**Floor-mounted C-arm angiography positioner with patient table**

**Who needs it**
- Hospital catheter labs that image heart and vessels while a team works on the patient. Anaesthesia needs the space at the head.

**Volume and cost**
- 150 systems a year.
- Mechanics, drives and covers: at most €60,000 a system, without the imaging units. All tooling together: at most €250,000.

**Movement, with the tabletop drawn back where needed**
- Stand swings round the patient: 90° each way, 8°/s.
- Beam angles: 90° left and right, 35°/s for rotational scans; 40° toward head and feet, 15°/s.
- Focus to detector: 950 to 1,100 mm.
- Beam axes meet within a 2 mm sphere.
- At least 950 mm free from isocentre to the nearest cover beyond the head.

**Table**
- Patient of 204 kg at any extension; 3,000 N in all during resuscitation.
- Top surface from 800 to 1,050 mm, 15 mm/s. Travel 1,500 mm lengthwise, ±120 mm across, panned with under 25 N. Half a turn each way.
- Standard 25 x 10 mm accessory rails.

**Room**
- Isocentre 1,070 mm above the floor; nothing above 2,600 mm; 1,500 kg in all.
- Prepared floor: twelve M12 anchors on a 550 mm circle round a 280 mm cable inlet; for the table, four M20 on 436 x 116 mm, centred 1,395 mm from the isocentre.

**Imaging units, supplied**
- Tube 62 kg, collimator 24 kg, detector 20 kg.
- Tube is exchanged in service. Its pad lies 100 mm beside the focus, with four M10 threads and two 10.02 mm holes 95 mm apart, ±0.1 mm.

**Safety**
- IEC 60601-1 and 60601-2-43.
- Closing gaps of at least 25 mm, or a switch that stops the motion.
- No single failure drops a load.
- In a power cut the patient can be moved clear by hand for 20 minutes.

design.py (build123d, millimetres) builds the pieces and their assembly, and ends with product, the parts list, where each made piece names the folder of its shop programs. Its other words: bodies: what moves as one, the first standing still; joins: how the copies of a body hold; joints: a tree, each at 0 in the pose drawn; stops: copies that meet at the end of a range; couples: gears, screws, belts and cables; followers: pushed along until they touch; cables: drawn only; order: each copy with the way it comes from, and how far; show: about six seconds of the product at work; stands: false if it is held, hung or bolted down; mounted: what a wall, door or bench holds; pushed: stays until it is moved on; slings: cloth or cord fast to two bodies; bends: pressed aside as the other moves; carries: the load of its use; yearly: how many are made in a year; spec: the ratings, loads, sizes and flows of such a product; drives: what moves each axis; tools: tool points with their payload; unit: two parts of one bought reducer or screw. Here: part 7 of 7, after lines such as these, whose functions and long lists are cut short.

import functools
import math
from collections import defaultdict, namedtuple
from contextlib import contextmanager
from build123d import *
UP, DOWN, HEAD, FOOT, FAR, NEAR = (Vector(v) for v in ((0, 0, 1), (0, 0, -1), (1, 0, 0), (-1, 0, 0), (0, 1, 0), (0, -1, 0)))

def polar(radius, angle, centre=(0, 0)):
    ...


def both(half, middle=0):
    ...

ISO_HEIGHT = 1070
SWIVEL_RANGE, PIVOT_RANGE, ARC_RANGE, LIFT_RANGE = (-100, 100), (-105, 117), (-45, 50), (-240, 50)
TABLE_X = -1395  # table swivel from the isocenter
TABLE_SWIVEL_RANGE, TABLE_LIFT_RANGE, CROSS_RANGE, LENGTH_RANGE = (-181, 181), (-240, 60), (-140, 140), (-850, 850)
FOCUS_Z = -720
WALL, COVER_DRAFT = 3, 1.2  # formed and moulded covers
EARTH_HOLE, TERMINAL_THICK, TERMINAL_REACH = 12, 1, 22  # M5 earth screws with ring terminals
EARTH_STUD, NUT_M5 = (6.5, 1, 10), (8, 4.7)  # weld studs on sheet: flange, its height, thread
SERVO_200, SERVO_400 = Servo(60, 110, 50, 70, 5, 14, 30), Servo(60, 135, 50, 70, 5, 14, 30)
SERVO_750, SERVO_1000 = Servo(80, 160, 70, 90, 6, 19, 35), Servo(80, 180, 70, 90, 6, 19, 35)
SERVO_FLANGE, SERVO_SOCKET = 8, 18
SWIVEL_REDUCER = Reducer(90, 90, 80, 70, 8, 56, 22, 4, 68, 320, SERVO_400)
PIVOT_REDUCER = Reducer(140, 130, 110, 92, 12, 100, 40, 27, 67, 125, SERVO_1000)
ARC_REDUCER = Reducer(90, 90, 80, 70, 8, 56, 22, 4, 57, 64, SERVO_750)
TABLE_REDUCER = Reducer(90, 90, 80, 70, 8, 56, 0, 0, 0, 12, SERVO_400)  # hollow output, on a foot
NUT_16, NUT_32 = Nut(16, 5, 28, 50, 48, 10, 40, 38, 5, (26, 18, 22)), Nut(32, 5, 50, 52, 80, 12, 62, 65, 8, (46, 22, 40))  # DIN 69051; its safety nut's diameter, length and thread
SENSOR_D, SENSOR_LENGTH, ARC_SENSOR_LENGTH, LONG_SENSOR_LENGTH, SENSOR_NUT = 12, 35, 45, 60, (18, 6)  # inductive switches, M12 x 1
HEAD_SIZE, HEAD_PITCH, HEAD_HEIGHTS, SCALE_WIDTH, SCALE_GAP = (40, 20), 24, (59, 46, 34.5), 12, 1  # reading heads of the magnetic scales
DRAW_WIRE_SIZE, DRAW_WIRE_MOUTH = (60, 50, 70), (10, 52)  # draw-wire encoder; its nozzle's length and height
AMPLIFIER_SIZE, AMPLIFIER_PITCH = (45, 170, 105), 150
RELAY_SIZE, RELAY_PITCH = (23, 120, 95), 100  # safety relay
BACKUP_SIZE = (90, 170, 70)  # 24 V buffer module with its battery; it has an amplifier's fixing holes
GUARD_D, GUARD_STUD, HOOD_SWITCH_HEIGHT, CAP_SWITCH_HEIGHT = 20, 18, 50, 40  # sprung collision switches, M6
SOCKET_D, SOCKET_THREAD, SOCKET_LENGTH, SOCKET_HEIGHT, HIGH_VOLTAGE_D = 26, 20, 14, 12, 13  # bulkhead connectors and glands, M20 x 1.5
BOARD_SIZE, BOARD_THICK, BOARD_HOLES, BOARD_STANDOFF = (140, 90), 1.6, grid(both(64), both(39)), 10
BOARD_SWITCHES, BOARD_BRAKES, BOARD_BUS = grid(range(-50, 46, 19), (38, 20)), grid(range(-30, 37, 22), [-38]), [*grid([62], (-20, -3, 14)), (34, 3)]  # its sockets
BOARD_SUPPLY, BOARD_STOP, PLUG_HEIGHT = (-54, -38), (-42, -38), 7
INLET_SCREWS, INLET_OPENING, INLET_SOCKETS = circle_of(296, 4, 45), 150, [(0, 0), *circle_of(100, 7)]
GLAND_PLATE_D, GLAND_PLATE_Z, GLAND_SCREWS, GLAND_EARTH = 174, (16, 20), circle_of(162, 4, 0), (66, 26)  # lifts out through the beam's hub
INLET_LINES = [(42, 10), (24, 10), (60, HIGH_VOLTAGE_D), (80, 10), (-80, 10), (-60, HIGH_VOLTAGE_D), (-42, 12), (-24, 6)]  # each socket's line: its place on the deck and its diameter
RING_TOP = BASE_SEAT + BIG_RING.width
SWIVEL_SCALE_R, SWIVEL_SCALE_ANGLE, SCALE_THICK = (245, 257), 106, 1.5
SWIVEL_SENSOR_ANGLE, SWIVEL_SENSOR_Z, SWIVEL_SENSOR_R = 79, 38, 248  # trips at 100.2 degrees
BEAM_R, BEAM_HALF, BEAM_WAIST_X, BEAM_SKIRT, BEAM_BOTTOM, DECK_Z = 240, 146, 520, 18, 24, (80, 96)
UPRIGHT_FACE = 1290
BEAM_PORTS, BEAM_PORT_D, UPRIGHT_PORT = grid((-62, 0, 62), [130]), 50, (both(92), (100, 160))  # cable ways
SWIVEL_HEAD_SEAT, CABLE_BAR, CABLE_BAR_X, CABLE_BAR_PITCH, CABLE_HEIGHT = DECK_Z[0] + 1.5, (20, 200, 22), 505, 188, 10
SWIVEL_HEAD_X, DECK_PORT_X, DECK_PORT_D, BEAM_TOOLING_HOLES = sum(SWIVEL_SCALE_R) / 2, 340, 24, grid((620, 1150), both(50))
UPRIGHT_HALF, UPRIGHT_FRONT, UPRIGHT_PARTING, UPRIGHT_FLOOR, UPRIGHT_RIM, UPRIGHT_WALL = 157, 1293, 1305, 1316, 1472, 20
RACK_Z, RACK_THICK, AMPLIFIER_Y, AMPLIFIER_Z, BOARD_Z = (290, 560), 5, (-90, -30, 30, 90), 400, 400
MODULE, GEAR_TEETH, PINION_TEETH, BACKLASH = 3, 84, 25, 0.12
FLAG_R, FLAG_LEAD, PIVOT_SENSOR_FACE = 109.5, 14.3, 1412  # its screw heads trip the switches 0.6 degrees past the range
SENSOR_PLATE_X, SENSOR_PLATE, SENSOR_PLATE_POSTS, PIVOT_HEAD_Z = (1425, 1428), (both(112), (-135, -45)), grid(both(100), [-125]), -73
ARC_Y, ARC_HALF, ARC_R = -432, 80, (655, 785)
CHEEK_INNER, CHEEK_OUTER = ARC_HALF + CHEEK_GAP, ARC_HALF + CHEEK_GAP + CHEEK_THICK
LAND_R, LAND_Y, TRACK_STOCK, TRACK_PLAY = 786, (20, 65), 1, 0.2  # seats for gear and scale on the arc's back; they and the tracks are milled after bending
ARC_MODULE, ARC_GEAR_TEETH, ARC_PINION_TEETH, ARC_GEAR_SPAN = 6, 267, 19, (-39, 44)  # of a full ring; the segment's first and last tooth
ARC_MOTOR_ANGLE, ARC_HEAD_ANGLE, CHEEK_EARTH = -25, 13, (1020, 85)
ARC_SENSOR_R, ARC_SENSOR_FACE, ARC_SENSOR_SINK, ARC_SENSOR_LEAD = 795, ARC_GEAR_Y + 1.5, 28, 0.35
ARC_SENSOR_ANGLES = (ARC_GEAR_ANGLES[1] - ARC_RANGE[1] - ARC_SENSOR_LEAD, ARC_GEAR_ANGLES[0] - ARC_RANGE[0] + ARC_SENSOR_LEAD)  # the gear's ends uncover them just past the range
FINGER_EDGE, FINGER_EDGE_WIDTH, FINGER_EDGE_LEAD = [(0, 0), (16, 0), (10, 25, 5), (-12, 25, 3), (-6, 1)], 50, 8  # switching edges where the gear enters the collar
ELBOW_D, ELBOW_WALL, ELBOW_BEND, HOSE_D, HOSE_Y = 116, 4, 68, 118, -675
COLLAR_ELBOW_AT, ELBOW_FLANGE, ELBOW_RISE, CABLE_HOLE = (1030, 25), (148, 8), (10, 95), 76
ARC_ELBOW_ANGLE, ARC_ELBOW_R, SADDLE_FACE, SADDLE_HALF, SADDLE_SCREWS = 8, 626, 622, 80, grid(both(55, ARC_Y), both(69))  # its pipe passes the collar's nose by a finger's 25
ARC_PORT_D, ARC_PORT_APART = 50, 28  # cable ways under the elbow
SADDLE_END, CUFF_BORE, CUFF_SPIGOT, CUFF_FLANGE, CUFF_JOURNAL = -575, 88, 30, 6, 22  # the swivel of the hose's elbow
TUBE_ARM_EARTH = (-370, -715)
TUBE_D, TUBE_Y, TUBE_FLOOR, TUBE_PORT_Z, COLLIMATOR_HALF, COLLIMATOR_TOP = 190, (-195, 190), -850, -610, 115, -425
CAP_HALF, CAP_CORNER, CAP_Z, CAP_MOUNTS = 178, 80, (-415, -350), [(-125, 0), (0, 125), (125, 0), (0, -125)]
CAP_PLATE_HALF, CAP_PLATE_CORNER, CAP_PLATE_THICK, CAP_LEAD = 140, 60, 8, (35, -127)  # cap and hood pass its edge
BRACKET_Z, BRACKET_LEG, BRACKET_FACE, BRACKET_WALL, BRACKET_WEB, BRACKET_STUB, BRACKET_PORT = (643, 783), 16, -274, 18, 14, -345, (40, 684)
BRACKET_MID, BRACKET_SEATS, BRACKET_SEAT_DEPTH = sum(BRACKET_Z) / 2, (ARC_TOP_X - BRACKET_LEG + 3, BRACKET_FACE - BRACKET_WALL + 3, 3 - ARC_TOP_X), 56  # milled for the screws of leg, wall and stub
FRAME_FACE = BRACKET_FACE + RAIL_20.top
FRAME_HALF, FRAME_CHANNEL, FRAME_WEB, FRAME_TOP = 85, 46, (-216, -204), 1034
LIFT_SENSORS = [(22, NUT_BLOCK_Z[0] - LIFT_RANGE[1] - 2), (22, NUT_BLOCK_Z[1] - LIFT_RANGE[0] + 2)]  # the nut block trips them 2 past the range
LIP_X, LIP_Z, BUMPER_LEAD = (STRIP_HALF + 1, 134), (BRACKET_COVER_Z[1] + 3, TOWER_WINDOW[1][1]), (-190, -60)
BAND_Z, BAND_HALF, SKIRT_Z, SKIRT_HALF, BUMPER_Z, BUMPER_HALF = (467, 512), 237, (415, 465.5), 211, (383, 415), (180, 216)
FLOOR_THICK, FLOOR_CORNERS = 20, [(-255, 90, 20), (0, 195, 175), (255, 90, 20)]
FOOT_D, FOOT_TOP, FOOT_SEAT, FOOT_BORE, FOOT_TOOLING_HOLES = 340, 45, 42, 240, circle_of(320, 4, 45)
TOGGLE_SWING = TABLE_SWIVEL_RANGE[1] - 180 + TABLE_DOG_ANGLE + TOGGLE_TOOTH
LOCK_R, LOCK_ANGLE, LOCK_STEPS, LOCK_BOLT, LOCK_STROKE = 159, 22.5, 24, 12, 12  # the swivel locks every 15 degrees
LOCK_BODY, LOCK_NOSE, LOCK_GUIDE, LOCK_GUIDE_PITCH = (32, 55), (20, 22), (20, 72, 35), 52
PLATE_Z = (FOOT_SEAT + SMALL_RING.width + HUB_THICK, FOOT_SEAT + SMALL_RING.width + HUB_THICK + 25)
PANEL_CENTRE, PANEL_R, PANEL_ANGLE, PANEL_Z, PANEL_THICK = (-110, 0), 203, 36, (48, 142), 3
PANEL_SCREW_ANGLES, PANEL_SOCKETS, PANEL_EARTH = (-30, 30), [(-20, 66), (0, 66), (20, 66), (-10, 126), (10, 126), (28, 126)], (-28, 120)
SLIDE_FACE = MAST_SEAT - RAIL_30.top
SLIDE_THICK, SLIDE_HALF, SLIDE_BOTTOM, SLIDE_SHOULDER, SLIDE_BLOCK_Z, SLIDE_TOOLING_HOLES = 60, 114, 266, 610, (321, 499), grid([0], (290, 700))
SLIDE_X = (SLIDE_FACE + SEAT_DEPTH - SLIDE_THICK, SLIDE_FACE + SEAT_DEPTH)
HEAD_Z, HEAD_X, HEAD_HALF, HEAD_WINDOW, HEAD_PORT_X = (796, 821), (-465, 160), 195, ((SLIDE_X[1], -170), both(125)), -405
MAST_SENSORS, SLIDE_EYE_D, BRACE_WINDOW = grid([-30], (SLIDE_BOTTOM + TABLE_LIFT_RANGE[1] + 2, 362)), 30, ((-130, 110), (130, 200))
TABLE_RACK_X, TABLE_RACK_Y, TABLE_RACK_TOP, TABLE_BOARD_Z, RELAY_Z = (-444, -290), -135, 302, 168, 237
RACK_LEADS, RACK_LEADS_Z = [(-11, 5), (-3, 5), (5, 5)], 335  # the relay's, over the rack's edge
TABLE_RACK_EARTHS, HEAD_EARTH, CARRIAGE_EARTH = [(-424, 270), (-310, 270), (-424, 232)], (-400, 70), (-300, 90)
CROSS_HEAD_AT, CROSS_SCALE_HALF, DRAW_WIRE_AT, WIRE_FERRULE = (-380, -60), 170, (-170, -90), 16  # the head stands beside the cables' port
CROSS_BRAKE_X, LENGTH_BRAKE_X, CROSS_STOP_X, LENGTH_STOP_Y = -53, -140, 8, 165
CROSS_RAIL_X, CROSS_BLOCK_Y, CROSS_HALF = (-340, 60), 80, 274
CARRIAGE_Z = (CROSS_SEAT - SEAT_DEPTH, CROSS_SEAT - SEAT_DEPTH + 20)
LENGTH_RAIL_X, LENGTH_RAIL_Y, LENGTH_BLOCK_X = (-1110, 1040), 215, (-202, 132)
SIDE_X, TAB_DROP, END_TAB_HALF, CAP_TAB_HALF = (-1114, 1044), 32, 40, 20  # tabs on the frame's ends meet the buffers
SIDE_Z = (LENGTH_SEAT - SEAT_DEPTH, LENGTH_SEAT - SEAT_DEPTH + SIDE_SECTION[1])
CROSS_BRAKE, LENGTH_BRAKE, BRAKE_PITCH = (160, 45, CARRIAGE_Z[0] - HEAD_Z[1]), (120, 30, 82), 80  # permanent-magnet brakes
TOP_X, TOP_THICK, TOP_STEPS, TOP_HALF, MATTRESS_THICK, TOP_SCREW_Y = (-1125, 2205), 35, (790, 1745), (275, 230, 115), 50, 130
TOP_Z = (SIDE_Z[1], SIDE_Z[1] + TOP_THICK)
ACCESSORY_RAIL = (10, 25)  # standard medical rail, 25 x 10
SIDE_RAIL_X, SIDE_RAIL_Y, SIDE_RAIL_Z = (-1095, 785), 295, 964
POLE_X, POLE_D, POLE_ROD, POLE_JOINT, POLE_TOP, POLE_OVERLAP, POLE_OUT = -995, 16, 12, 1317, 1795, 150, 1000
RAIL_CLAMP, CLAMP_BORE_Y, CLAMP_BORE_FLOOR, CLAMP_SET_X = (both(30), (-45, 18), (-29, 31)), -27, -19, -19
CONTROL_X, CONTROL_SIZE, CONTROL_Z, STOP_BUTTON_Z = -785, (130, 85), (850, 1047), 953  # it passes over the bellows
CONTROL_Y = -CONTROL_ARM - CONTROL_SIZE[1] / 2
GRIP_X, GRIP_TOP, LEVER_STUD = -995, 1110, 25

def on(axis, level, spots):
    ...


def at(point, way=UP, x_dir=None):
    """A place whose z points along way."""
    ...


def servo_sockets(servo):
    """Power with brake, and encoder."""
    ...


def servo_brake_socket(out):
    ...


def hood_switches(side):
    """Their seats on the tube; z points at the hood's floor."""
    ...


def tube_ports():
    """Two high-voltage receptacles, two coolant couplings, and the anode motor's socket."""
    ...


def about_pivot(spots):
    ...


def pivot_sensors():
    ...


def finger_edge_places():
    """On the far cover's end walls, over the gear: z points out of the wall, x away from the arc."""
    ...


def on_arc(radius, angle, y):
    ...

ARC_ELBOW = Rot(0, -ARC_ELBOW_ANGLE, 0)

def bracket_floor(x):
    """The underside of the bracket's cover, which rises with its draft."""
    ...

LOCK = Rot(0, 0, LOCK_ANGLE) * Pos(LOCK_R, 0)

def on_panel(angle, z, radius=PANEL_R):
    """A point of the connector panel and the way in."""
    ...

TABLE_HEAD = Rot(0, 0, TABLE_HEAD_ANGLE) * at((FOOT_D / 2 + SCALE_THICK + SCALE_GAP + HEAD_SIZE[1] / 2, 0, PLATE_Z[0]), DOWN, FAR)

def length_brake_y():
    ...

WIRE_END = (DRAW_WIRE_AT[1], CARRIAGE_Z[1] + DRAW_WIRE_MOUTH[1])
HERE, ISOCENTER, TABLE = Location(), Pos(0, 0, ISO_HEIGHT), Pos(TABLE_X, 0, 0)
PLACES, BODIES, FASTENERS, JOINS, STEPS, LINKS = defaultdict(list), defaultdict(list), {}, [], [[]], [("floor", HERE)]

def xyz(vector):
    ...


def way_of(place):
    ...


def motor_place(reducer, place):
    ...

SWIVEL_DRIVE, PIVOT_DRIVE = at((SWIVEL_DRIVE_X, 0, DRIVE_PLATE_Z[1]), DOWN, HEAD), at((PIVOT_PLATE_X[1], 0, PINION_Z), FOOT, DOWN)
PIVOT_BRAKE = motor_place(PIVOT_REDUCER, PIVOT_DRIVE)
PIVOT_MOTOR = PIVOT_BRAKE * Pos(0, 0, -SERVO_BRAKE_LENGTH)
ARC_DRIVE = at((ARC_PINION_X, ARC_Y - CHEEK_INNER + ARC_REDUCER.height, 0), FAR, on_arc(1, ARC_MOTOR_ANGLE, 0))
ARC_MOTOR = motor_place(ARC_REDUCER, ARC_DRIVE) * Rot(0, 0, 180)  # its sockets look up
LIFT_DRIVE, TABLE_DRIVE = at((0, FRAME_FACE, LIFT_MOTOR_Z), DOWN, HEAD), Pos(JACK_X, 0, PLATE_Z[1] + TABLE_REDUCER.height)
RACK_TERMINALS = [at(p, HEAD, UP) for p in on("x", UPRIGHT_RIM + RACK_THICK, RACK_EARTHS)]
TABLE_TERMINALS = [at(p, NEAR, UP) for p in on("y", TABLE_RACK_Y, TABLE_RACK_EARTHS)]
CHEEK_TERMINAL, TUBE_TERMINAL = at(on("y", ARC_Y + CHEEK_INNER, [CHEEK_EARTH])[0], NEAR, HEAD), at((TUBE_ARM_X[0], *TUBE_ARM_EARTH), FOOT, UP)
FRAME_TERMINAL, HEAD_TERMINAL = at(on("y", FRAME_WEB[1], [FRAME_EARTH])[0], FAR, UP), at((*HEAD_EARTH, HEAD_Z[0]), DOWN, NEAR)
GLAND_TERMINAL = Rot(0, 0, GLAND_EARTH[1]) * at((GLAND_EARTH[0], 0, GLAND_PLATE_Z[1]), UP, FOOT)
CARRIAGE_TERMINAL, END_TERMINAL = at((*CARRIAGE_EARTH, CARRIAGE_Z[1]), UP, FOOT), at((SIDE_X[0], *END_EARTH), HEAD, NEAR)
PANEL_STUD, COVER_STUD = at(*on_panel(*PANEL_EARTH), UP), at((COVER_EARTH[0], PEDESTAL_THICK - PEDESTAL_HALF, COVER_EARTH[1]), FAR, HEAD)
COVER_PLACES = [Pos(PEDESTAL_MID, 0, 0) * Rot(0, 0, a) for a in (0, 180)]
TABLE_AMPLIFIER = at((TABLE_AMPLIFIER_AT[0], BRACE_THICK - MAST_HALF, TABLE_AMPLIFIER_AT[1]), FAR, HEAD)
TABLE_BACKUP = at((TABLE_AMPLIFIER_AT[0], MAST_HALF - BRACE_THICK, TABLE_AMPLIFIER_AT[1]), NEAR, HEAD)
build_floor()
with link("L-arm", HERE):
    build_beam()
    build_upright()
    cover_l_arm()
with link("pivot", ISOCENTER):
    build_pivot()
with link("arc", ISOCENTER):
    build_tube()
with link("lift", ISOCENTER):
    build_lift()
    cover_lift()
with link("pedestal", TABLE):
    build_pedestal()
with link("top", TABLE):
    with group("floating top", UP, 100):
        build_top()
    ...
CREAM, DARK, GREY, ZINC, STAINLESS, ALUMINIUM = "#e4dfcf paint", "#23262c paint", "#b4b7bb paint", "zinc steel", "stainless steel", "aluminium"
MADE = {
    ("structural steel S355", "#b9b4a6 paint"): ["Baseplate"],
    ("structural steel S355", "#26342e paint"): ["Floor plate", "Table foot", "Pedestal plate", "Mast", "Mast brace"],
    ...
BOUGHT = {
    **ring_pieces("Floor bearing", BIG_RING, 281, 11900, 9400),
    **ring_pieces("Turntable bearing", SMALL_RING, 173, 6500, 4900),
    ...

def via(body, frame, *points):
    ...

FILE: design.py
def lane(trunk, radius, angle):
    """One cable's place in a bundle, carried round each corner of the trunk."""
    ways = [(b - a).normalized() for (_, a), (_, b) in zip(trunk, trunk[1:])]
    offset, corners = (at((0, 0, 0), ways[0]) * Pos(*polar(radius, angle))).position, []
    for (body, p), a, b in zip(trunk, ways[:1] + ways, ways + ways[-1:]):
        mitre = (a + b).normalized()
        corners.append((body, p + offset - a * (offset.dot(mitre) / a.dot(mitre))))
        offset -= mitre * (2 * offset.dot(mitre))
    return corners


def cable(d, finish, corners, bend=60):
    """Straight runs between corners, which are rounded as widely as the runs allow."""
    runs = [b - a for (_, a), (_, b) in zip(corners, corners[1:])]
    turns = [0, *(math.tan(math.radians(a.get_angle(b)) / 2) for a, b in zip(runs, runs[1:])), 0]
    room_for = [0.98 * run.length / max(a + b, 1e-6) for run, a, b in zip(runs, turns, turns[1:])]
    through = [[corners[0][0], xyz(corners[0][1]), xyz(runs[0].normalized())]]
    for k, (body, p) in list(enumerate(corners))[1:-1]:
        reach = turns[k] * min(bend, room_for[k - 1], room_for[k])
        through += [[body, xyz(p + run.normalized() * (side * reach)), xyz(run.normalized())] for side, run in ((-1, runs[k - 1]), (1, runs[k]))[reach < 0.5:]]
    return {"d": d, "finish": finish, "through": through + [[corners[-1][0], xyz(corners[-1][1]), xyz(runs[-1].normalized())]]}


def beam_run(*points):
    return via("L-arm", HERE, *points)


def arc_run(*points):
    return via("arc", ISOCENTER, *points)


def lift_run(*points):
    return via("lift", ISOCENTER, *points)


def pedestal_run(*points):
    return via("pedestal", TABLE, *points)


def servo_lead(body, place, servo, socket, reach):
    """From a servo's socket straight outward."""
    return via(body, place, *(servo_sockets(servo)[socket] + HEAD * (SERVO_SOCKET + out) for out in (0, reach)))


def terminal_lead(body, place, reach=20):
    """Into the barrel of an earth terminal."""
    return via(body, place, (TERMINAL_REACH + reach, 0, 4), (TERMINAL_REACH, 0, 2.5))


EARTH_WIRE, SIGNAL, STOP_LEAD, OUTER_LANE = (3.5, "#a8c030 rubber"), "#55595e rubber", "#e3c21c rubber", 24.5
ARC_MOUTH, COLLAR_MOUTH = ARC_ELBOW * Pos(ARC_ELBOW_R, HOSE_Y, 0), Pos(COLLAR_ELBOW_AT[0], HOSE_Y, COLLAR_ELBOW_AT[1])
HOSE_LOOP = via("pivot", ISOCENTER, (COLLAR_ELBOW_AT[0], HOSE_Y, 165), (1120, HOSE_Y, 290), (1075, HOSE_Y, 440)) + via("hose swivel", ISOCENTER, (730, HOSE_Y, 430), (580, HOSE_Y, 330))
TWIST_LOOP = via("pivot", ISOCENTER, *on("x", 1131, [(0, 0), (55, -125), (160, -10), (85, 136), (-70, 136), (-160, 15), (-362, 15)]))  # a free turn in the pivot's cover takes half of the twist
TO_COLLAR = beam_run((1385, 92, 620), (1484, 102, 760), (1484, 102, 1040), (1484, 0, ISO_HEIGHT)) + TWIST_LOOP
TRUNK = TO_COLLAR + via("pivot", ISOCENTER, (COLLAR_ELBOW_AT[0], -470, COLLAR_ELBOW_AT[1])) + via("pivot", ISOCENTER * COLLAR_MOUTH, (0, 0, 0)) + HOSE_LOOP + via("hose swivel", ISOCENTER * ARC_MOUTH, (0, 0, 0)) + via("arc", ISOCENTER * ARC_MOUTH, (-12, 130, 0))
LEADS_X = 1410  # the leads rise ahead of the pivot's motor
AMPLIFIER_PLUG_X, PLUG_REACH, PLUG_TOP = (1435, 1405), AMPLIFIER_SIZE[1] / 2 + 8, BOARD_STANDOFF + BOARD_THICK + PLUG_HEIGHT


def from_inlet(socket, height):
    """Up through the floor bearing, round a half turn that follows the swivel, through the clamp bar and past the swivel drive into the upright."""
    (x0, y0), (y, _) = INLET_SOCKETS[socket], INLET_LINES[socket]
    side, over = math.copysign(1, y), DECK_Z[1] + CABLE_HEIGHT
    port = (side * BEAM_PORTS[2][0] + (y - side * 60) * 0.5, BEAM_PORTS[0][1] + height)
    turn = [(*polar(103 + 0.7 * abs(y), side * a), over) for a in (157, 112, 67)]
    beside = [(x, side * 80 + (y - side * 60) * 0.4, port[1] + 8) for x in (760, 1150)]
    return via("floor", HERE, (x0, y0, GLAND_PLATE_Z[1] + SOCKET_HEIGHT), (x0, y0, over)) + beam_run(*turn, (330, y, over), (540, y, over), *beside, (1220, *port), (1352, *port))


def from_amplifier(number, socket):
    x, y = AMPLIFIER_PLUG_X[socket], AMPLIFIER_Y[number] - 6
    return beam_run((x, y, AMPLIFIER_Z + PLUG_REACH), (x, y, 520), (LEADS_X - 12 * socket, y, 555))


def from_board(spot):
    """From a socket of the L-arm's board up through the rack."""
    x, (y, z) = UPRIGHT_RIM + RACK_THICK + PLUG_TOP, (spot[0] + 2, BOARD_Z + spot[1])
    out, slot = x + 28 - abs(spot[1]) / 3, math.copysign(30 + 0.6 * abs(y), y)
    return beam_run((x, y, z), (out, y, z), (out, slot, 513), (LEADS_X, slot, 513))


def round_arc(sign, across, radius, y, end):
    """In through a port under the elbow, and along the hollow of the arc to an angle."""
    port = ARC_ELBOW * Pos(0, y, sign * ARC_PORT_APART + across)
    angles = [ARC_ELBOW_ANGLE + sign * 13 + (end - ARC_ELBOW_ANGLE - sign * 13) * k / 3 for k in range(4)]
    return via("arc", ISOCENTER * port, (ARC_ELBOW_R - 20, 0, 0), (radius, 0, 0)) + arc_run(*(on_arc(radius + 8, a, y) for a in angles))


def into_tower(side, x, z):
    """Out of the arc, through the bracket and the sealing lip, and round a loop that follows the lift."""
    return arc_run((60, ARC_Y + x, BRACKET_PORT[1] + z), (side * 40, -380, 635 + z), (side * 93, -350, 626 + z), (side * 93, -240, 626 + z), (side * 150, -200, 560 + z))


def standing_loop(side, way_in):
    """For what lies under the bracket: the loop stands beside the lift's frame."""
    return way_in[:-1] + arc_run((side * 152, -232, 680), (side * 152, -232, 760)) + lift_run((side * 152, -232, 880), (side * 135, -152, 880))


def tube_lines():
    kinds = [(2, 0, "#d9d9d4 rubber"), (5, 0, "#d9d9d4 rubber"), (3, 9, "#3b6fb0 rubber"), (4, 9, "#b0413b rubber"), (0, 9, "black rubber")]
    for k, ((socket, height, finish), port) in enumerate(zip(kinds, tube_ports())):
        (across, y), (deck_y, d) = polar(14, 72 * k), INLET_LINES[socket]
        rise = beam_run((1352, 0.7 * deck_y + math.copysign(20, deck_y), 520))
        end = arc_run((port.X, ARC_Y + y, port.Z * 0.5 + FOCUS_Z * 0.5 + 12), (port.X, -290, port.Z), port)
        yield cable(d, finish, from_inlet(socket, height) + rise + lane(TRUNK, 14, 60 * k) + round_arc(-1, across, 712 - across, ARC_Y + y, -76) + end)

def arc_lines():
    """What goes to the detector, the lift and the guards on the arc."""
    hose, up = lambda k: lane(TRUNK, OUTER_LANE, 27 * k), lambda k: round_arc(1, polar(15, 51 * k)[0], 700, ARC_Y + polar(15, 51 * k)[1], 80)
    detector = lift_run((165, -150, 640), (165, -145, 499), (165, 5, 499), (45, 5, 499))
    yield cable(12, "#e08a2c rubber", from_inlet(6, 9) + beam_run((1352, -48, 520)) + lane(TRUNK, 14, 300) + round_arc(1, 0, 700, ARC_Y, 80) + standing_loop(1, into_tower(1, 0, 0)) + detector)
    for socket, d in enumerate((8, 6)):
        lead = servo_lead("lift", ISOCENTER * LIFT_DRIVE, SERVO_200, socket, 48 + 10 * socket)[::-1]
        yield cable(d, "black rubber", from_amplifier(3, socket) + hose(socket) + up(socket) + into_tower(1, 10 - 20 * socket, -11 + 20 * socket) + lift_run((140, -235, 700), (96 + 10 * socket, FRAME_FACE, 900)) + lead)
    ends = [lift_run((-60, -155, z + 20), (x, -155, z), (x, FRAME_WEB[0] - 2 + SENSOR_LENGTH, z)) for x, z in LIFT_SENSORS]
    ends.append(lift_run((-165, -160, 640), (-165, -150, 504), (*BUMPER_LEAD, 504), (*BUMPER_LEAD, BUMPER_Z[1])))
    for k, end in enumerate(ends):
        yield cable(4, SIGNAL, from_board(BOARD_SWITCHES[k]) + hose(2 + k) + up(2 + k) + standing_loop(-1, into_tower(-1, 8 * k - 8, 6 * k - 6)) + end, 40 if k < 2 else 18)
    yield cable(4, SIGNAL, from_board(BOARD_SWITCHES[3]) + hose(5) + up(5) + arc_run((50, ARC_Y, BRACKET_PORT[1] - 10), (20, -470, 650), (20, -470, bracket_floor(20) + WALL)))
    guards = [Vector(x, y, CAP_Z[1] - WALL - CAP_SWITCH_HEIGHT + 7) for x, y in CAP_MOUNTS[::-1]]
    switch = [(CAP_LEAD[0], -160, -560), (*CAP_LEAD, -480), (*CAP_LEAD, guards[0].Z), guards[0] + HEAD * (GUARD_D / 2)]
    collimator = [(0, -175, TUBE_PORT_Z + 60), (0, -COLLIMATOR_HALF - 10, TUBE_PORT_Z + 60)]
    hood = [(seat * Pos(0, 0, 8)).position for side in (-1, 1) for seat in hood_switches(side)]
    hood = [hood[k] for k in (3, 2, 6, 7, 5, 4, 0, 1)]
    floor = [(62, -205, -770), (90, -180, -810), hood[0] + NEAR * 35, hood[0] + NEAR * (GUARD_D / 2)]
    for k, (d, x, socket, end) in enumerate(((4, 55, BOARD_SWITCHES[4], switch), (6, 0, BOARD_BUS[0], collimator), (4, 62, BOARD_SWITCHES[5], floor))):
        yield cable(d, SIGNAL, from_board(socket) + hose((6, 7, 13)[k]) + round_arc(-1, 8 * k, 700, ARC_Y, -76) + arc_run((x + 10, ARC_Y, -684), (x, -260, -655), (x, -222, -640), *end))
    yield cable(4, SIGNAL, arc_run(*(p + FAR * out for p, out in ((hood[3], GUARD_D / 2), (hood[3], 26), (hood[4], 26), (hood[4], GUARD_D / 2)))), 14)  # round the heat exchanger
    for chain in (guards, hood[:4], hood[4:]):  # each cover's switches lie in series
        for a, b in zip(chain, chain[1:]):
            way = (b - a).normalized() * (GUARD_D / 2)
            yield cable(4, SIGNAL, arc_run(a + way, b - way))


def collar_lines():
    place, outside, tail = ISOCENTER * ARC_MOTOR, ARC_Y + CHEEK_OUTER + 11, ARC_SENSOR_FACE + ARC_SENSOR_LENGTH
    for socket, d in enumerate((8, 6)):
        yield cable(d, "black rubber", from_amplifier(2, socket) + lane(TO_COLLAR, OUTER_LANE, 216 + 27 * socket)[:-1] + via("pivot", ISOCENTER, (1135 + 10 * socket, -310, 36 - 40 * socket)) + servo_lead("pivot", place, SERVO_750, socket, 55 - 25 * socket)[::-1])
    head = on_arc(LAND_R + SCALE_THICK + SCALE_GAP + HEAD_SIZE[1], ARC_HEAD_ANGLE, -492)
    ends = [[(1145, -362, 30), (930, -492, 90), head + on_arc(30, ARC_HEAD_ANGLE, 0), head]]
    for a in ARC_SENSOR_ANGLES:
        ends.append([(1131, outside, 25 + 1.6 * a), (930, outside, 40 + 8 * a), on_arc(ARC_SENSOR_R + 16, a, outside), on_arc(ARC_SENSOR_R, a, tail)])
    for start, k, d, end in zip((from_amplifier(2, 1), *map(from_board, BOARD_SWITCHES[6:8])), range(3), (5, 4, 4), ends):
        yield cable(d, SIGNAL, start + lane(TO_COLLAR, OUTER_LANE, 270 + 27 * k)[:-1] + via("pivot", ISOCENTER, *end), 16)
    for place, a in zip(finger_edge_places(), ARC_SENSOR_ANGLES):
        foot, inside = ((place * Pos(FINGER_EDGE_LEAD, 0, z)).position for z in (0, -10))
        yield cable(4, SIGNAL, via("pivot", ISOCENTER, foot, inside, (inside.X, outside, inside.Z), on_arc(ARC_SENSOR_R - 16, a, outside), on_arc(ARC_SENSOR_R, a, tail)), 12)


def l_arm_lines():
    plug = lambda number, socket=0: [(AMPLIFIER_PLUG_X[socket], AMPLIFIER_Y[number] - 6, AMPLIFIER_Z - PLUG_REACH - out) for out in (45, 0)]
    yield cable(10, "black rubber", from_inlet(1, -6)[:-1] + beam_run((1380, 45, 118), (AMPLIFIER_PLUG_X[0], AMPLIFIER_Y[3] - 6, 200), plug(3)[1]))
    yield cable(6, STOP_LEAD, from_inlet(7, -6)[:-1] + beam_run((1370, -45, 124), (AMPLIFIER_PLUG_X[1], AMPLIFIER_Y[0] - 6, 200), plug(0, 1)[1]))
    for number in range(3):
        for socket, (d, finish) in enumerate(((8, "black rubber"), (6, STOP_LEAD))):
            yield cable(d, finish, beam_run(*plug(number + 1, socket)[::-1], *plug(number, socket)))
    yield cable(6, "black rubber", beam_run(*plug(0)[::-1], (1350, -100, plug(0)[0][2]), (1350, -100, 513), (1380, -60, 513)) + from_board(BOARD_SUPPLY)[::-1], 20)
    yield cable(5, SIGNAL, from_amplifier(3, 1) + from_board(BOARD_BUS[1])[::-1], 20)
    along = lambda y, z: beam_run((1210, y, z), (1352, y, z), (1352, y, 540))
    for socket, d in enumerate((8, 6)):
        y = -14 + 10 * socket
        lead = servo_lead("L-arm", motor_place(SWIVEL_REDUCER, SWIVEL_DRIVE), SERVO_400, socket, 42 - 12 * socket)
        yield cable(d, "black rubber", lead + beam_run((1180, lead[1][1].Y, 160)) + along(y, 135) + from_amplifier(0, socket)[::-1])
        lead = servo_lead("L-arm", PIVOT_MOTOR, SERVO_1000, socket, 42 - 12 * socket)
        yield cable(d, "black rubber", lead + beam_run((LEADS_X - 12 * socket, lead[1][1].Y, lead[1][1].Z)) + from_amplifier(1, socket)[::-1])
    lead = via("L-arm", PIVOT_BRAKE, *(servo_brake_socket(out) for out in (10, 30)))
    yield cable(4, SIGNAL, lead + beam_run((1380, lead[1][1].Y, 700), (1380, -50, 540)) + from_board(BOARD_BRAKES[0])[::-1], 14)
    yield cable(4, STOP_LEAD, beam_run(*plug(0, 1)[::-1], (1342, -106, plug(0)[0][2]), (1342, -106, 520), (1380, -54, 520)) + from_board(BOARD_STOP)[::-1], 14)
    over = DECK_Z[1] + CABLE_HEIGHT
    deck = lambda y: beam_run((DECK_PORT_X, y, SWIVEL_SENSOR_Z), (DECK_PORT_X, y, over), (540, y, over), (820, y, 212), (1200, y, 212), (1200, y + 8, 142)) + along(y + 8, 142)[1:]
    for side in (-1, 1):
        start = [(*polar(r, side * SWIVEL_SENSOR_ANGLE), SWIVEL_SENSOR_Z) for r in (SWIVEL_SENSOR_R - SENSOR_LENGTH, 199)]
        yield cable(4, SIGNAL, beam_run(*start, (270, side * 120, SWIVEL_SENSOR_Z)) + deck(6 * side) + from_board(BOARD_SWITCHES[9 + side])[::-1], 14)
    yield cable(5, SIGNAL, beam_run((SWIVEL_HEAD_X + HEAD_SIZE[1] / 2, 0, SWIVEL_SENSOR_Z)) + deck(0) + from_amplifier(0, 1)[::-1], 16)
    for k, (y, z) in enumerate(about_pivot(pivot_sensors())):
        back, side = PIVOT_SENSOR_FACE + SENSOR_LENGTH, math.copysign(1, y)
        yield cable(4, SIGNAL, beam_run((back, y, z), (back + 14, y, z), (back, side * 126, 940), (1425, side * 126, 800), (1395, side * 108, 620)) + from_board(BOARD_SWITCHES[9 + 2 * k])[::-1])
    z = ISO_HEIGHT + PIVOT_HEAD_Z
    yield cable(5, SIGNAL, beam_run((1412, -HEAD_SIZE[0] / 2, z), (1412, -50, z), (1412, -82, 975), (1412, -82, 640)) + from_amplifier(1, 1)[::-1])


def to_table_board(spot):
    return pedestal_run(*((sum(TABLE_RACK_X) / 2 + spot[0] + 2, TABLE_RACK_Y - PLUG_TOP - out, TABLE_BOARD_Z + spot[1]) for out in (22, 0)))


def to_table_amplifier(way, y, reach=45):
    """Into its upper (1) or lower plug."""
    return via("pedestal", TABLE * TABLE_AMPLIFIER, *((-6, -way * (PLUG_REACH + out), y) for out in (reach, 0)))


def panel_socket(k, out):
    return on_panel(*PANEL_SOCKETS[k], PANEL_R + PANEL_THICK + out)[0]


def from_panel(k, reach, *points):
    return pedestal_run(panel_socket(k, -SOCKET_LENGTH), panel_socket(k, -reach), *points)


def hang(y):
    """Down from the head plate's port, round a loop that follows the table's lift."""
    return via("table lift", TABLE, (HEAD_PORT_X, y, 700)) + pedestal_run((HEAD_PORT_X + y, 70, 330), (y - 470, 70, 330), (y - 470, 20, 480), (y - 470, -60, 480), (y - 460, -100, 330), (y - 455, -170, 320))


def cross_loop(y, lane_y):
    """From the carriage round a loop that follows it, and over the head plate to its port."""
    gap, z = HEAD_Z[1] + 9, CARRIAGE_Z[1] + 12
    return via("cross", TABLE, (-440, y, z), (-470, y, gap + 16), (-640, y, gap + 16)) + via("table lift", TABLE, (-640, lane_y, gap), (HEAD_PORT_X, lane_y, gap))


def stop_lines():
    """From the button to the relay, and from its contacts to the cabinet and the table's amplifier. A link bridges the stop terminal of the table's board."""
    def from_relay(k):
        x, y = RACK_LEADS[k][0], TABLE_RACK_Y + 40 + 15 * k
        return via("pedestal", TABLE * Pos(sum(TABLE_RACK_X) / 2, 0), (x / 3, y, RELAY_Z + RELAY_SIZE[1] / 2), (x, y, RACK_LEADS_Z), (x, -184 - 6 * k, RACK_LEADS_Z), (x, -184 - 6 * k, 250))

    ends = [from_panel(0, 30, (-256, -154, 66), (-256, -184, 66), (-256, -184, 160))[::-1], from_panel(5, 34, (-60, -168, 168), (-260, -190, 185))[::-1],
            pedestal_run((-260, -196, 200), (-50, -150, 180), (-30, -50, 192)) + to_table_amplifier(-1, 55)]
    for k, end in enumerate(ends):
        yield cable(RACK_LEADS[k][1], STOP_LEAD, from_relay(k) + end, 16)
    first, second = (to_table_board((BOARD_STOP[0] + x, BOARD_STOP[1])) for x in both(1.75))
    yield cable(1.2, STOP_LEAD, first[::-1] + second)


def table_lines():
    board, gap = to_table_board, HEAD_Z[1] + 9
    yield cable(8, "black rubber", from_panel(4, 50, (-45, -75, 165)) + to_table_amplifier(-1, 35), 26)
    backup = lambda x: via("pedestal", TABLE * TABLE_BACKUP, *((x, -BACKUP_SIZE[1] / 2 - 8 - out, 35) for out in (30, 0)))
    yield cable(6, "black rubber", from_panel(3, 42, (-100, -140, 160), (-95, -80, 165), (-60, -60, 215)) + backup(-10), 20)
    yield cable(6, "black rubber", backup(10)[::-1] + pedestal_run((-20, -60, 178), (-70, -132, 160), (-245, -148, 140), (-290, -170, 120)) + board(BOARD_SUPPLY), 20)
    for k, spot in enumerate((BOARD_BUS[0], BOARD_BUS[1], BOARD_SWITCHES[1])):  # joystick, cabinet and grip
        x, z = -262 - 8 * k, PANEL_SOCKETS[k][1]
        yield cable(5, SIGNAL, from_panel(k, 34 + 6 * k, (x, -150, z), (x, -178, z), (x, -178, 140)) + board(spot), 15)
    yield cable(5, SIGNAL, board(BOARD_BUS[2])[::-1] + pedestal_run((-60, -140, 190), (-40, -45, 194)) + to_table_amplifier(-1, 75, 40), 16)
    for k, d in enumerate((8, 6)):
        lead = servo_lead("pedestal", TABLE * motor_place(TABLE_REDUCER, TABLE_DRIVE), SERVO_400, k, 30)
        yield cable(d, "black rubber", lead + pedestal_run((50 + 20 * k, -70 + 30 * k, 260), (50 + 20 * k, -65 + 35 * k, 478)) + to_table_amplifier(1, 35 + 35 * k), 26)
    back = SLIDE_X[1] + 2 + LONG_SENSOR_LENGTH
    for (y, z), number in zip(MAST_SENSORS, (10, 8)):
        yield cable(4, SIGNAL, pedestal_run((back, y, z), (back + 14, y, z), (back + 14, -85, z), (-110, -85, 185), (-100, -150, 185), (-270, -165, 232)) + board(BOARD_SWITCHES[number]), 14)
    x, y, z = (LOCK * Pos(0, 0, PLATE_Z[1] + 42)).position
    yield cable(4, SIGNAL, pedestal_run((x, y - LOCK_BODY[0] / 2, z), (155, -60, z), (95, -85, 165), (85, -150, 165), (-270, -172, 225)) + board(BOARD_BRAKES[3]), 14)
    over_head = on("z", gap, [(CROSS_BRAKE_X - CROSS_BRAKE[1] / 2, -50), (-95, -50), (-95, -140), (-290, -140), (-290, 0), (HEAD_PORT_X, 0)])
    yield cable(4, SIGNAL, via("table lift", TABLE, *over_head) + hang(0) + board(BOARD_BRAKES[2]), 14)
    z = CARRIAGE_Z[1] + 12
    for k, side in enumerate((-1, 1)):
        y = side * length_brake_y()
        yield cable(4, SIGNAL, via("cross", TABLE, (LENGTH_BRAKE_X - LENGTH_BRAKE[0] / 2, y, z), (-260, y, z)) + cross_loop(side * 130, side * 8) + hang(side * 8) + board(BOARD_BRAKES[k]), 14)
    # One bus joins the sensors of swivel, cross and length
    head = via("pedestal", TABLE * TABLE_HEAD, (0, HEAD_SIZE[1] / 2, 20), (0, 50, 20), (0, 50, -60))
    yield cable(5, SIGNAL, head + pedestal_run((0, 150, 150), (-320, 150, 150), (-464, 60, 150), (-464, -170, 150)) + board(BOARD_BUS[3]), 16)
    x, y = CROSS_HEAD_AT
    yield cable(5, SIGNAL, via("table lift", TABLE, (x, y + HEAD_SIZE[0] / 2, gap), (x, -20, gap), (HEAD_PORT_X, -14, gap)) + hang(-14) + board(BOARD_BUS[3]), 16)
    x, y = DRAW_WIRE_AT
    yield cable(5, SIGNAL, via("cross", TABLE, (x - DRAW_WIRE_SIZE[0] / 2, y, z)) + cross_loop(y, -4) + hang(-4) + board(BOARD_BUS[3]), 16)
    yield cable(0.8, STAINLESS, via("cross", TABLE, (x - DRAW_WIRE_SIZE[0] / 2 - DRAW_WIRE_MOUTH[0], *WIRE_END)) + via("top", TABLE, (SIDE_X[0] + WIRE_FERRULE, *WIRE_END)))
    y = CONTROL_Y - SIDE_RAIL_Y - ACCESSORY_RAIL[0]  # the leads of the floating top hang to the floor, long enough for its whole travel
    slack = pedestal_run((-960, -400, 10), (-1020, -700, 10), (-620, -760, 10), (-330, -480, 10), panel_socket(0, 110), panel_socket(0, SOCKET_HEIGHT))
    yield cable(7, "#9a9c9c rubber", via("top", TABLE, (CONTROL_X, y, CONTROL_Z[0] - 14), (CONTROL_X - 10, y, 560), (-860, y + 20, 300)) + slack, 150)
    y = SIDE_RAIL_Y + ACCESSORY_RAIL[0] - CLAMP_BORE_Y + 20
    slack = pedestal_run((-1100, 420, 10), (-1100, 720, 10), (-600, 720, 10), (-100, 300, 10), (300, 220, 10), (280, -330, 10), panel_socket(2, 130), panel_socket(2, SOCKET_HEIGHT))
    yield cable(5, "#9a9c9c rubber", via("top", TABLE, (GRIP_X, y, GRIP_TOP - 60), (GRIP_X, y + 30, GRIP_TOP - 75), (GRIP_X + 60, y + 20, 620)) + slack, 150)


def table_earth_lines():
    """From the supply to the rack, and from there to panel, covers, head, carriage and the top's frame with its rails."""
    on_stud = lambda place: terminal_lead("pedestal", TABLE * place * Pos(0, 0, EARTH_STUD[1]))
    head, supply, sheet = (terminal_lead("pedestal", TABLE * place, 7) for place in TABLE_TERMINALS)
    first, second = (on_stud(place * COVER_STUD) for place in COVER_PLACES)
    lift = terminal_lead("table lift", TABLE * HEAD_TERMINAL)
    yield from_panel(4, 40, (-265, -184, 170), (-310, -170, 299)) + supply
    yield lift[::-1] + hang(14) + head
    yield sheet[::-1] + pedestal_run((-424, -175, 261), (-230, -185, 190)) + on_stud(PANEL_STUD)
    yield on_stud(PANEL_STUD)[::-1] + pedestal_run((-30, -205, 225)) + first
    yield sheet[::-1] + pedestal_run((-424, -160, 261), (-475, -160, 255), (-475, 190, 255)) + second
    yield terminal_lead("cross", TABLE * CARRIAGE_TERMINAL)[::-1] + cross_loop(CARRIAGE_EARTH[1], 16) + via("table lift", TABLE, (HEAD_PORT_X, 16, 770)) + lift
    slack = pedestal_run((-1120, -330, 10), (-1130, -620, 10), (-640, -620, 10), (-300, -330, 10), (-260, -200, 160))
    yield terminal_lead("top", TABLE * END_TERMINAL)[::-1] + via("top", TABLE, (SIDE_X[0] + 4, -176, 700), (-1050, -260, 300)) + slack + on_stud(PANEL_STUD)


def earth_lines():
    """From the supply to the floor's gland plate and the L-arm's rack, and from there past each bearing to the next link."""
    def from_rack(number):
        start = terminal_lead("L-arm", RACK_TERMINALS[number], 8)[::-1]
        slot = math.copysign(68 - 5 * (number % 2), start[0][1].Y)
        return start + beam_run((1497, start[0][1].Y, start[1][1].Z + 14), (1497, slot, 513), (LEADS_X, slot, 513))

    yield cable(*EARTH_WIRE, from_rack(2) + beam_run((1380, 68, 513), (1350, 100, 513), (1350, 100, 270), *((1420, AMPLIFIER_Y[3] - 6, z) for z in (270, AMPLIFIER_Z - PLUG_REACH))), 14)
    x, y = INLET_SOCKETS[1]
    yield cable(*EARTH_WIRE, terminal_lead("floor", GLAND_TERMINAL, 12)[::-1] + via("floor", HERE, (*polar(32, GLAND_EARTH[1]), 52), (x - 6, y + 4, 52), (x - 6, y + 4, GLAND_PLATE_Z[1] + SOCKET_HEIGHT)), 11)
    for corners in table_earth_lines():
        yield cable(*EARTH_WIRE, corners, 40)
    yield cable(*EARTH_WIRE, from_rack(3) + lane(TO_COLLAR, 3, 0) + terminal_lead("pivot", ISOCENTER * CHEEK_TERMINAL, 40), 14)
    yield cable(*EARTH_WIRE, from_rack(0) + lane(TRUNK, 3, 120) + round_arc(-1, -8, 700, ARC_Y, -76) + arc_run((84, ARC_Y, -684), (84, TUBE_ARM_EARTH[0], -670)) + terminal_lead("arc", ISOCENTER * TUBE_TERMINAL, 10), 40)
    way_in = standing_loop(-1, into_tower(-1, 12, -12))
    yield cable(*EARTH_WIRE, from_rack(1) + lane(TRUNK, 3, 240) + round_arc(1, 8, 700, ARC_Y + 8, 80) + way_in + terminal_lead("lift", ISOCENTER * FRAME_TERMINAL, 60), 40)


def hose():
    ends = via("pivot", ISOCENTER * COLLAR_MOUTH, (0, 0, ELBOW_BEND + ELBOW_RISE[0] + 1)), via("hose swivel", ISOCENTER * ARC_MOUTH, (0, 0, ELBOW_BEND + ELBOW_RISE[1] + 1))
    return cable(HOSE_D, "#c9cbcd plastic", ends[0] + HOSE_LOOP + ends[1], 200)


IN_TABLE = lambda x, y, z: xyz((TABLE_X + x, y, z))
IN_ARC = lambda point: xyz(Vector(point) + UP * ISO_HEIGHT)


def hinge(name, on_body, moves, point, axis, **words):
    return {"name": name, "type": "hinge", "on": on_body, "moves": moves, "at": xyz(point), "axis": xyz(axis), **words}


def slide(name, on_body, moves, point, axis, **words):
    return {**hinge(name, on_body, moves, point, axis, **words), "type": "slide"}


def spindle(name, on_body, place):
    return hinge(name, on_body, name, place.position, way_of(place))


def reduction(axis, reducer):
    return {"follows": axis.lower() + " rotor", "drive": axis.lower() + " shaft", "ratio": reducer.ratio, "between": [axis + " reducer input-1", axis + " reducer output-1"], "unit": True}


def drive(joint, servo, copy, rated, peak, speed):
    return {"joint": joint, "by": [f"{servo}-{copy}", f"{servo} rotor-{copy}"], "rated": rated, "peak": peak, "speed": speed, "brake": True}


product = {
    "name": "Floor-mounted C-arm angiography positioner with patient table",
    "yearly": 150,
    "pieces": {**{kind: {"folder": kind.lower().replace(" ", "_"), "material": material, "finish": finish} for (material, finish), kinds in MADE.items() for kind in kinds}, **BOUGHT, **FASTENERS},
    "bodies": dict(BODIES),
    "joins": JOINS,

    "joints": [
        hinge("swivel", "floor", "L-arm", (0, 0, RING_TOP), UP, range=SWIVEL_RANGE, after={"length": LENGTH_RANGE[0]}),
        hinge("pivot", "L-arm", "pivot", (UPRIGHT_FACE, 0, ISO_HEIGHT), HEAD, range=PIVOT_RANGE),
        hinge("arc", "pivot", "arc", (0, ARC_Y, ISO_HEIGHT), FAR, range=ARC_RANGE, after={"length": -400}),
        slide("lift", "arc", "lift", IN_ARC((0, FRAME_FACE, BRACKET_MID)), UP, range=LIFT_RANGE),
        hinge("hose swivel", "arc", "hose swivel", IN_ARC(on_arc(ARC_ELBOW_R, ARC_ELBOW_ANGLE, SADDLE_END)), FAR, holds_by="load"),  # the hose turns it by a quarter turn at most
        # The table's pole is taken off to pass the positioner
        hinge("table swivel", "floor", "pedestal", IN_TABLE(0, 0, FOOT_SEAT), UP, range=TABLE_SWIVEL_RANGE, holds_by=["Lock bolt-1", "Lock bush-1"], after={"swivel lock": LOCK_STROKE, "length": LENGTH_RANGE[0], "pole": POLE_OUT}),
        hinge("toggle", "floor", "toggle", IN_TABLE(0, 0, FLOOR_THICK), UP, range=both(TOGGLE_SWING)),
        slide("swivel lock", "pedestal", "swivel lock", (TABLE * LOCK * Pos(0, 0, PLATE_Z[1])).position, UP, range=(0, LOCK_STROKE)),
        slide("table lift", "pedestal", "table lift", IN_TABLE(SLIDE_FACE, 0, sum(SLIDE_BLOCK_Z) / 2), UP, range=TABLE_LIFT_RANGE),
        slide("cross", "table lift", "cross", IN_TABLE(sum(CROSS_RAIL_X) / 2, 0, CARRIAGE_Z[0]), FAR, range=CROSS_RANGE, holds_by=["Cross brake-1", "Cross carriage-1"]),
        slide("length", "cross", "top", IN_TABLE(sum(LENGTH_BLOCK_X) / 2, 0, SIDE_Z[0]), HEAD, range=LENGTH_RANGE, holds_by=["Length brake-1", "Brake strip-1"], after={"swivel": 90}),
        slide("pole", "top", "pole", IN_TABLE(POLE_X, CLAMP_BORE_Y - SIDE_RAIL_Y - ACCESSORY_RAIL[0], SIDE_RAIL_Z), UP, range=(0, POLE_OUT), comes_out=True, holds_by=["Clamping lever-1", "Pole tube-1"]),
        slide("pole rod", "pole", "pole rod", IN_TABLE(POLE_X, CLAMP_BORE_Y - SIDE_RAIL_Y - ACCESSORY_RAIL[0], POLE_JOINT), UP, range=(SIDE_RAIL_Z + CLAMP_BORE_FLOOR - POLE_JOINT + POLE_OVERLAP, POLE_OVERLAP + 20),
              comes_out=True, holds_by=["Thumb screw-1", "Pole rod-1"]),
        spindle("swivel shaft", "L-arm", SWIVEL_DRIVE),
        spindle("swivel rotor", "L-arm", motor_place(SWIVEL_REDUCER, SWIVEL_DRIVE)),
        spindle("pivot shaft", "L-arm", PIVOT_DRIVE),
        spindle("pivot rotor", "L-arm", PIVOT_BRAKE),
        spindle("arc shaft", "pivot", ISOCENTER * ARC_DRIVE),
        spindle("arc rotor", "pivot", ISOCENTER * ARC_MOTOR),
        spindle("lift screw", "lift", ISOCENTER * LIFT_DRIVE),
        spindle("table shaft", "pedestal", TABLE * TABLE_DRIVE),
        spindle("table rotor", "pedestal", TABLE * motor_place(TABLE_REDUCER, TABLE_DRIVE)),
    ],
    "stops": [
        {"joint": "cross", "at": CROSS_RANGE[0], "between": ["End buffer-9", "Stop block-3"]},
        {"joint": "cross", "at": CROSS_RANGE[1], "between": ["End buffer-8", "Stop block-3"]},
        {"joint": "length", "at": LENGTH_RANGE[0], "between": ["Frame cap-1", "End buffer-6"]},
        {"joint": "length", "at": LENGTH_RANGE[1], "between": ["Frame end-1", "End buffer-5"]},
        *({"joint": "toggle", "at": end, "between": ["Swivel toggle-1", "Post buffer-1"]} for end in both(TOGGLE_SWING)),
    ],
    "followers": [{"joint": "toggle", "between": ["Swivel toggle-1", "Table dog-1"], "pushed": True}],
    "couples": [
        {"follows": "swivel shaft", "drive": "swivel", "between": ["Clutch sprocket-1", "Fixed sprocket-1"], "belt": "Chain-1"},
        {"follows": "pivot shaft", "drive": "pivot", "ratio": GEAR_TEETH / PINION_TEETH, "between": ["Pivot pinion-1", "Pivot gear-1"]},
        {"follows": "arc shaft", "drive": "arc", "ratio": -ARC_GEAR_TEETH / ARC_PINION_TEETH, "between": ["Arc pinion-1", "Arc gear-1"]},
        {"follows": "lift screw", "drive": "lift", "ratio": 360 / NUT_16.lead, "between": ["Lift screw-1", "Lift ball nut-1"], "unit": True},
        {"follows": "table shaft", "drive": "table lift", "ratio": -360 / NUT_32.lead, "between": ["Table screw-1", "Table ball nut-1"], "unit": True},
        reduction("Swivel", SWIVEL_REDUCER), reduction("Pivot", PIVOT_REDUCER), reduction("Arc", ARC_REDUCER), reduction("Table", TABLE_REDUCER),
    ],
    "drives": [
        drive("swivel", "Servo 400 W", 1, 300, 450, 10),
        drive("pivot", "Servo 1 kW", 1, 1200, 2000, 40),
        drive("arc", "Servo 750 W", 1, 900, 1500, 19),
        drive("lift", "Lift servo", 1, 720, 2100, 90),
        drive("table lift", "Servo 400 W", 2, 8000, 15000, 20),
    ],
    "tools": [{"on": "Tabletop-1", "at": IN_TABLE(sum(TOP_X) / 2, 0, TOP_Z[1]), "payload_kg": 204}],
    "slings": [["Bellows-1", "pedestal", "table lift"]],
    "bends": [[f"Sealing lip-{k}", "Lift bracket-1"] for k in (1, 2)],
    # Rails, all from the system cabinet, which holds their breakers, through the inlets in the floor and in the table's panel:
    #   230 V 16 A for the four amplifiers of the L-arm and 230 V 6 A for the table's, through the cabinet's two stop contactors;
    #   24 V 5 A each for the two IO boards, brakes and sensors, the table's through its backup supply (1.3 Ah: half an hour with all brakes released);
    #   125 kV 100 kW pulsed for the tube; 24 V 8 A for the detector.
    # Every socket of the floor's inlet and the table's panel has its own poles and keys.
    # One 10 mm hybrid cable brings 230 V, 24 V, earth and bus to the L-arm's amplifiers and board. Each board fuses its supply, its sensors and each output.
    # Earth: green-yellow wires from each supply to its rack and the gland plate, and on to collar, tube arm, lift frame, connector panel, both pedestal covers,
    #   table head, cross carriage and the top's frame, which carries the side rails; each has a screw or stud of its own.
    # Swivel, pivot, arc, lift and table servos: an amplifier each (6 A, 18 A peak), an 8 mm lead for motor and brake, a 6 mm one for the encoder, and a 5 mm bus lead from their board.
    # Reading heads of swivel, pivot and arc: 5 mm leads to the second encoder input of their amplifiers.
    # Reading heads of table swivel and cross, and the length's draw-wire encoder: 5 mm bus leads to the table's board, for the collision model.
    # Ten limit switches, the switches of tube cap and tube hood, detector bumper and bracket pad: 4 mm leads to inputs of the IO boards, normally closed.
    # Each finger edge lies in series with the arc's limit switch for the direction that draws the gear in at its end of the collar.
    # Three table brakes and the swivel's lock (0.5 A each): 4 mm leads to the table board's outputs; they hold without current.
    # The panning grip's button (5 mm lead) releases the brakes, a key of the control unit the lock, also after an emergency stop or a power cut.
    # Without any current the lock is drawn by its knob, the L-arm is pushed round against its torque limiter, and the detector is wound up against its motor's brake.
    # The pivot's second brake (0.6 A): 4 mm lead to an output of the L-arm's board, whose stop terminal lies in the stop loop. Each of the two brakes is tried alone at start-up.
    # Joystick and stop button: 7 mm lead to the panel. The button's two channels go on in a yellow lead to the safety relay, whose contacts open, by yellow leads:
    #   the table amplifier's safe torque off; and, through the panel, the cabinet's contactors
    #   and the loop that comes back through the floor's inlet to the safe torque off of the L-arm's four amplifiers. The relay's 24 V comes with that loop.
    # Tube: two high-voltage cables with their plugs, laid into split grommets and the split bar, two coolant hoses, anode motor cable.
    # Collimator: 6 mm bus lead from the L-arm's board. Detector: 12 mm hybrid cable.
    "cables": [*tube_lines(), *arc_lines(), *collar_lines(), *l_arm_lines(), *table_lines(), *stop_lines(), *earth_lines(), hose()],
    "order": STEPS[0],  # structural, drive and set screws go in with medium thread locker
    "show": [
        {"move": {"length": -300, "lift": -90}, "seconds": 1},
        {"move": {"pivot": 45, "arc": 25}, "seconds": 1.2},
        {"move": {"pivot": -45, "arc": -25, "hose swivel": 50}, "seconds": 1.8},
        {"move": {"pivot": 0, "arc": 0, "hose swivel": 0, "swivel": -60}, "seconds": 1.2},
        {"move": {"swivel": 0, "lift": 0, "table lift": -150, "cross": 80}, "seconds": 1.2},
        {"move": {"table lift": 0, "cross": 0, "length": 0}, "seconds": 0.8},
    ],
    "carries": [{"on": ["Tabletop-1"], "newtons": 3000}],
    "spec": {"grams": 1340000},  # positioner 750 kg and table 590 kg
    "stands": False,
    "mounted": ["Baseplate-1", "Floor plate-1"],
}
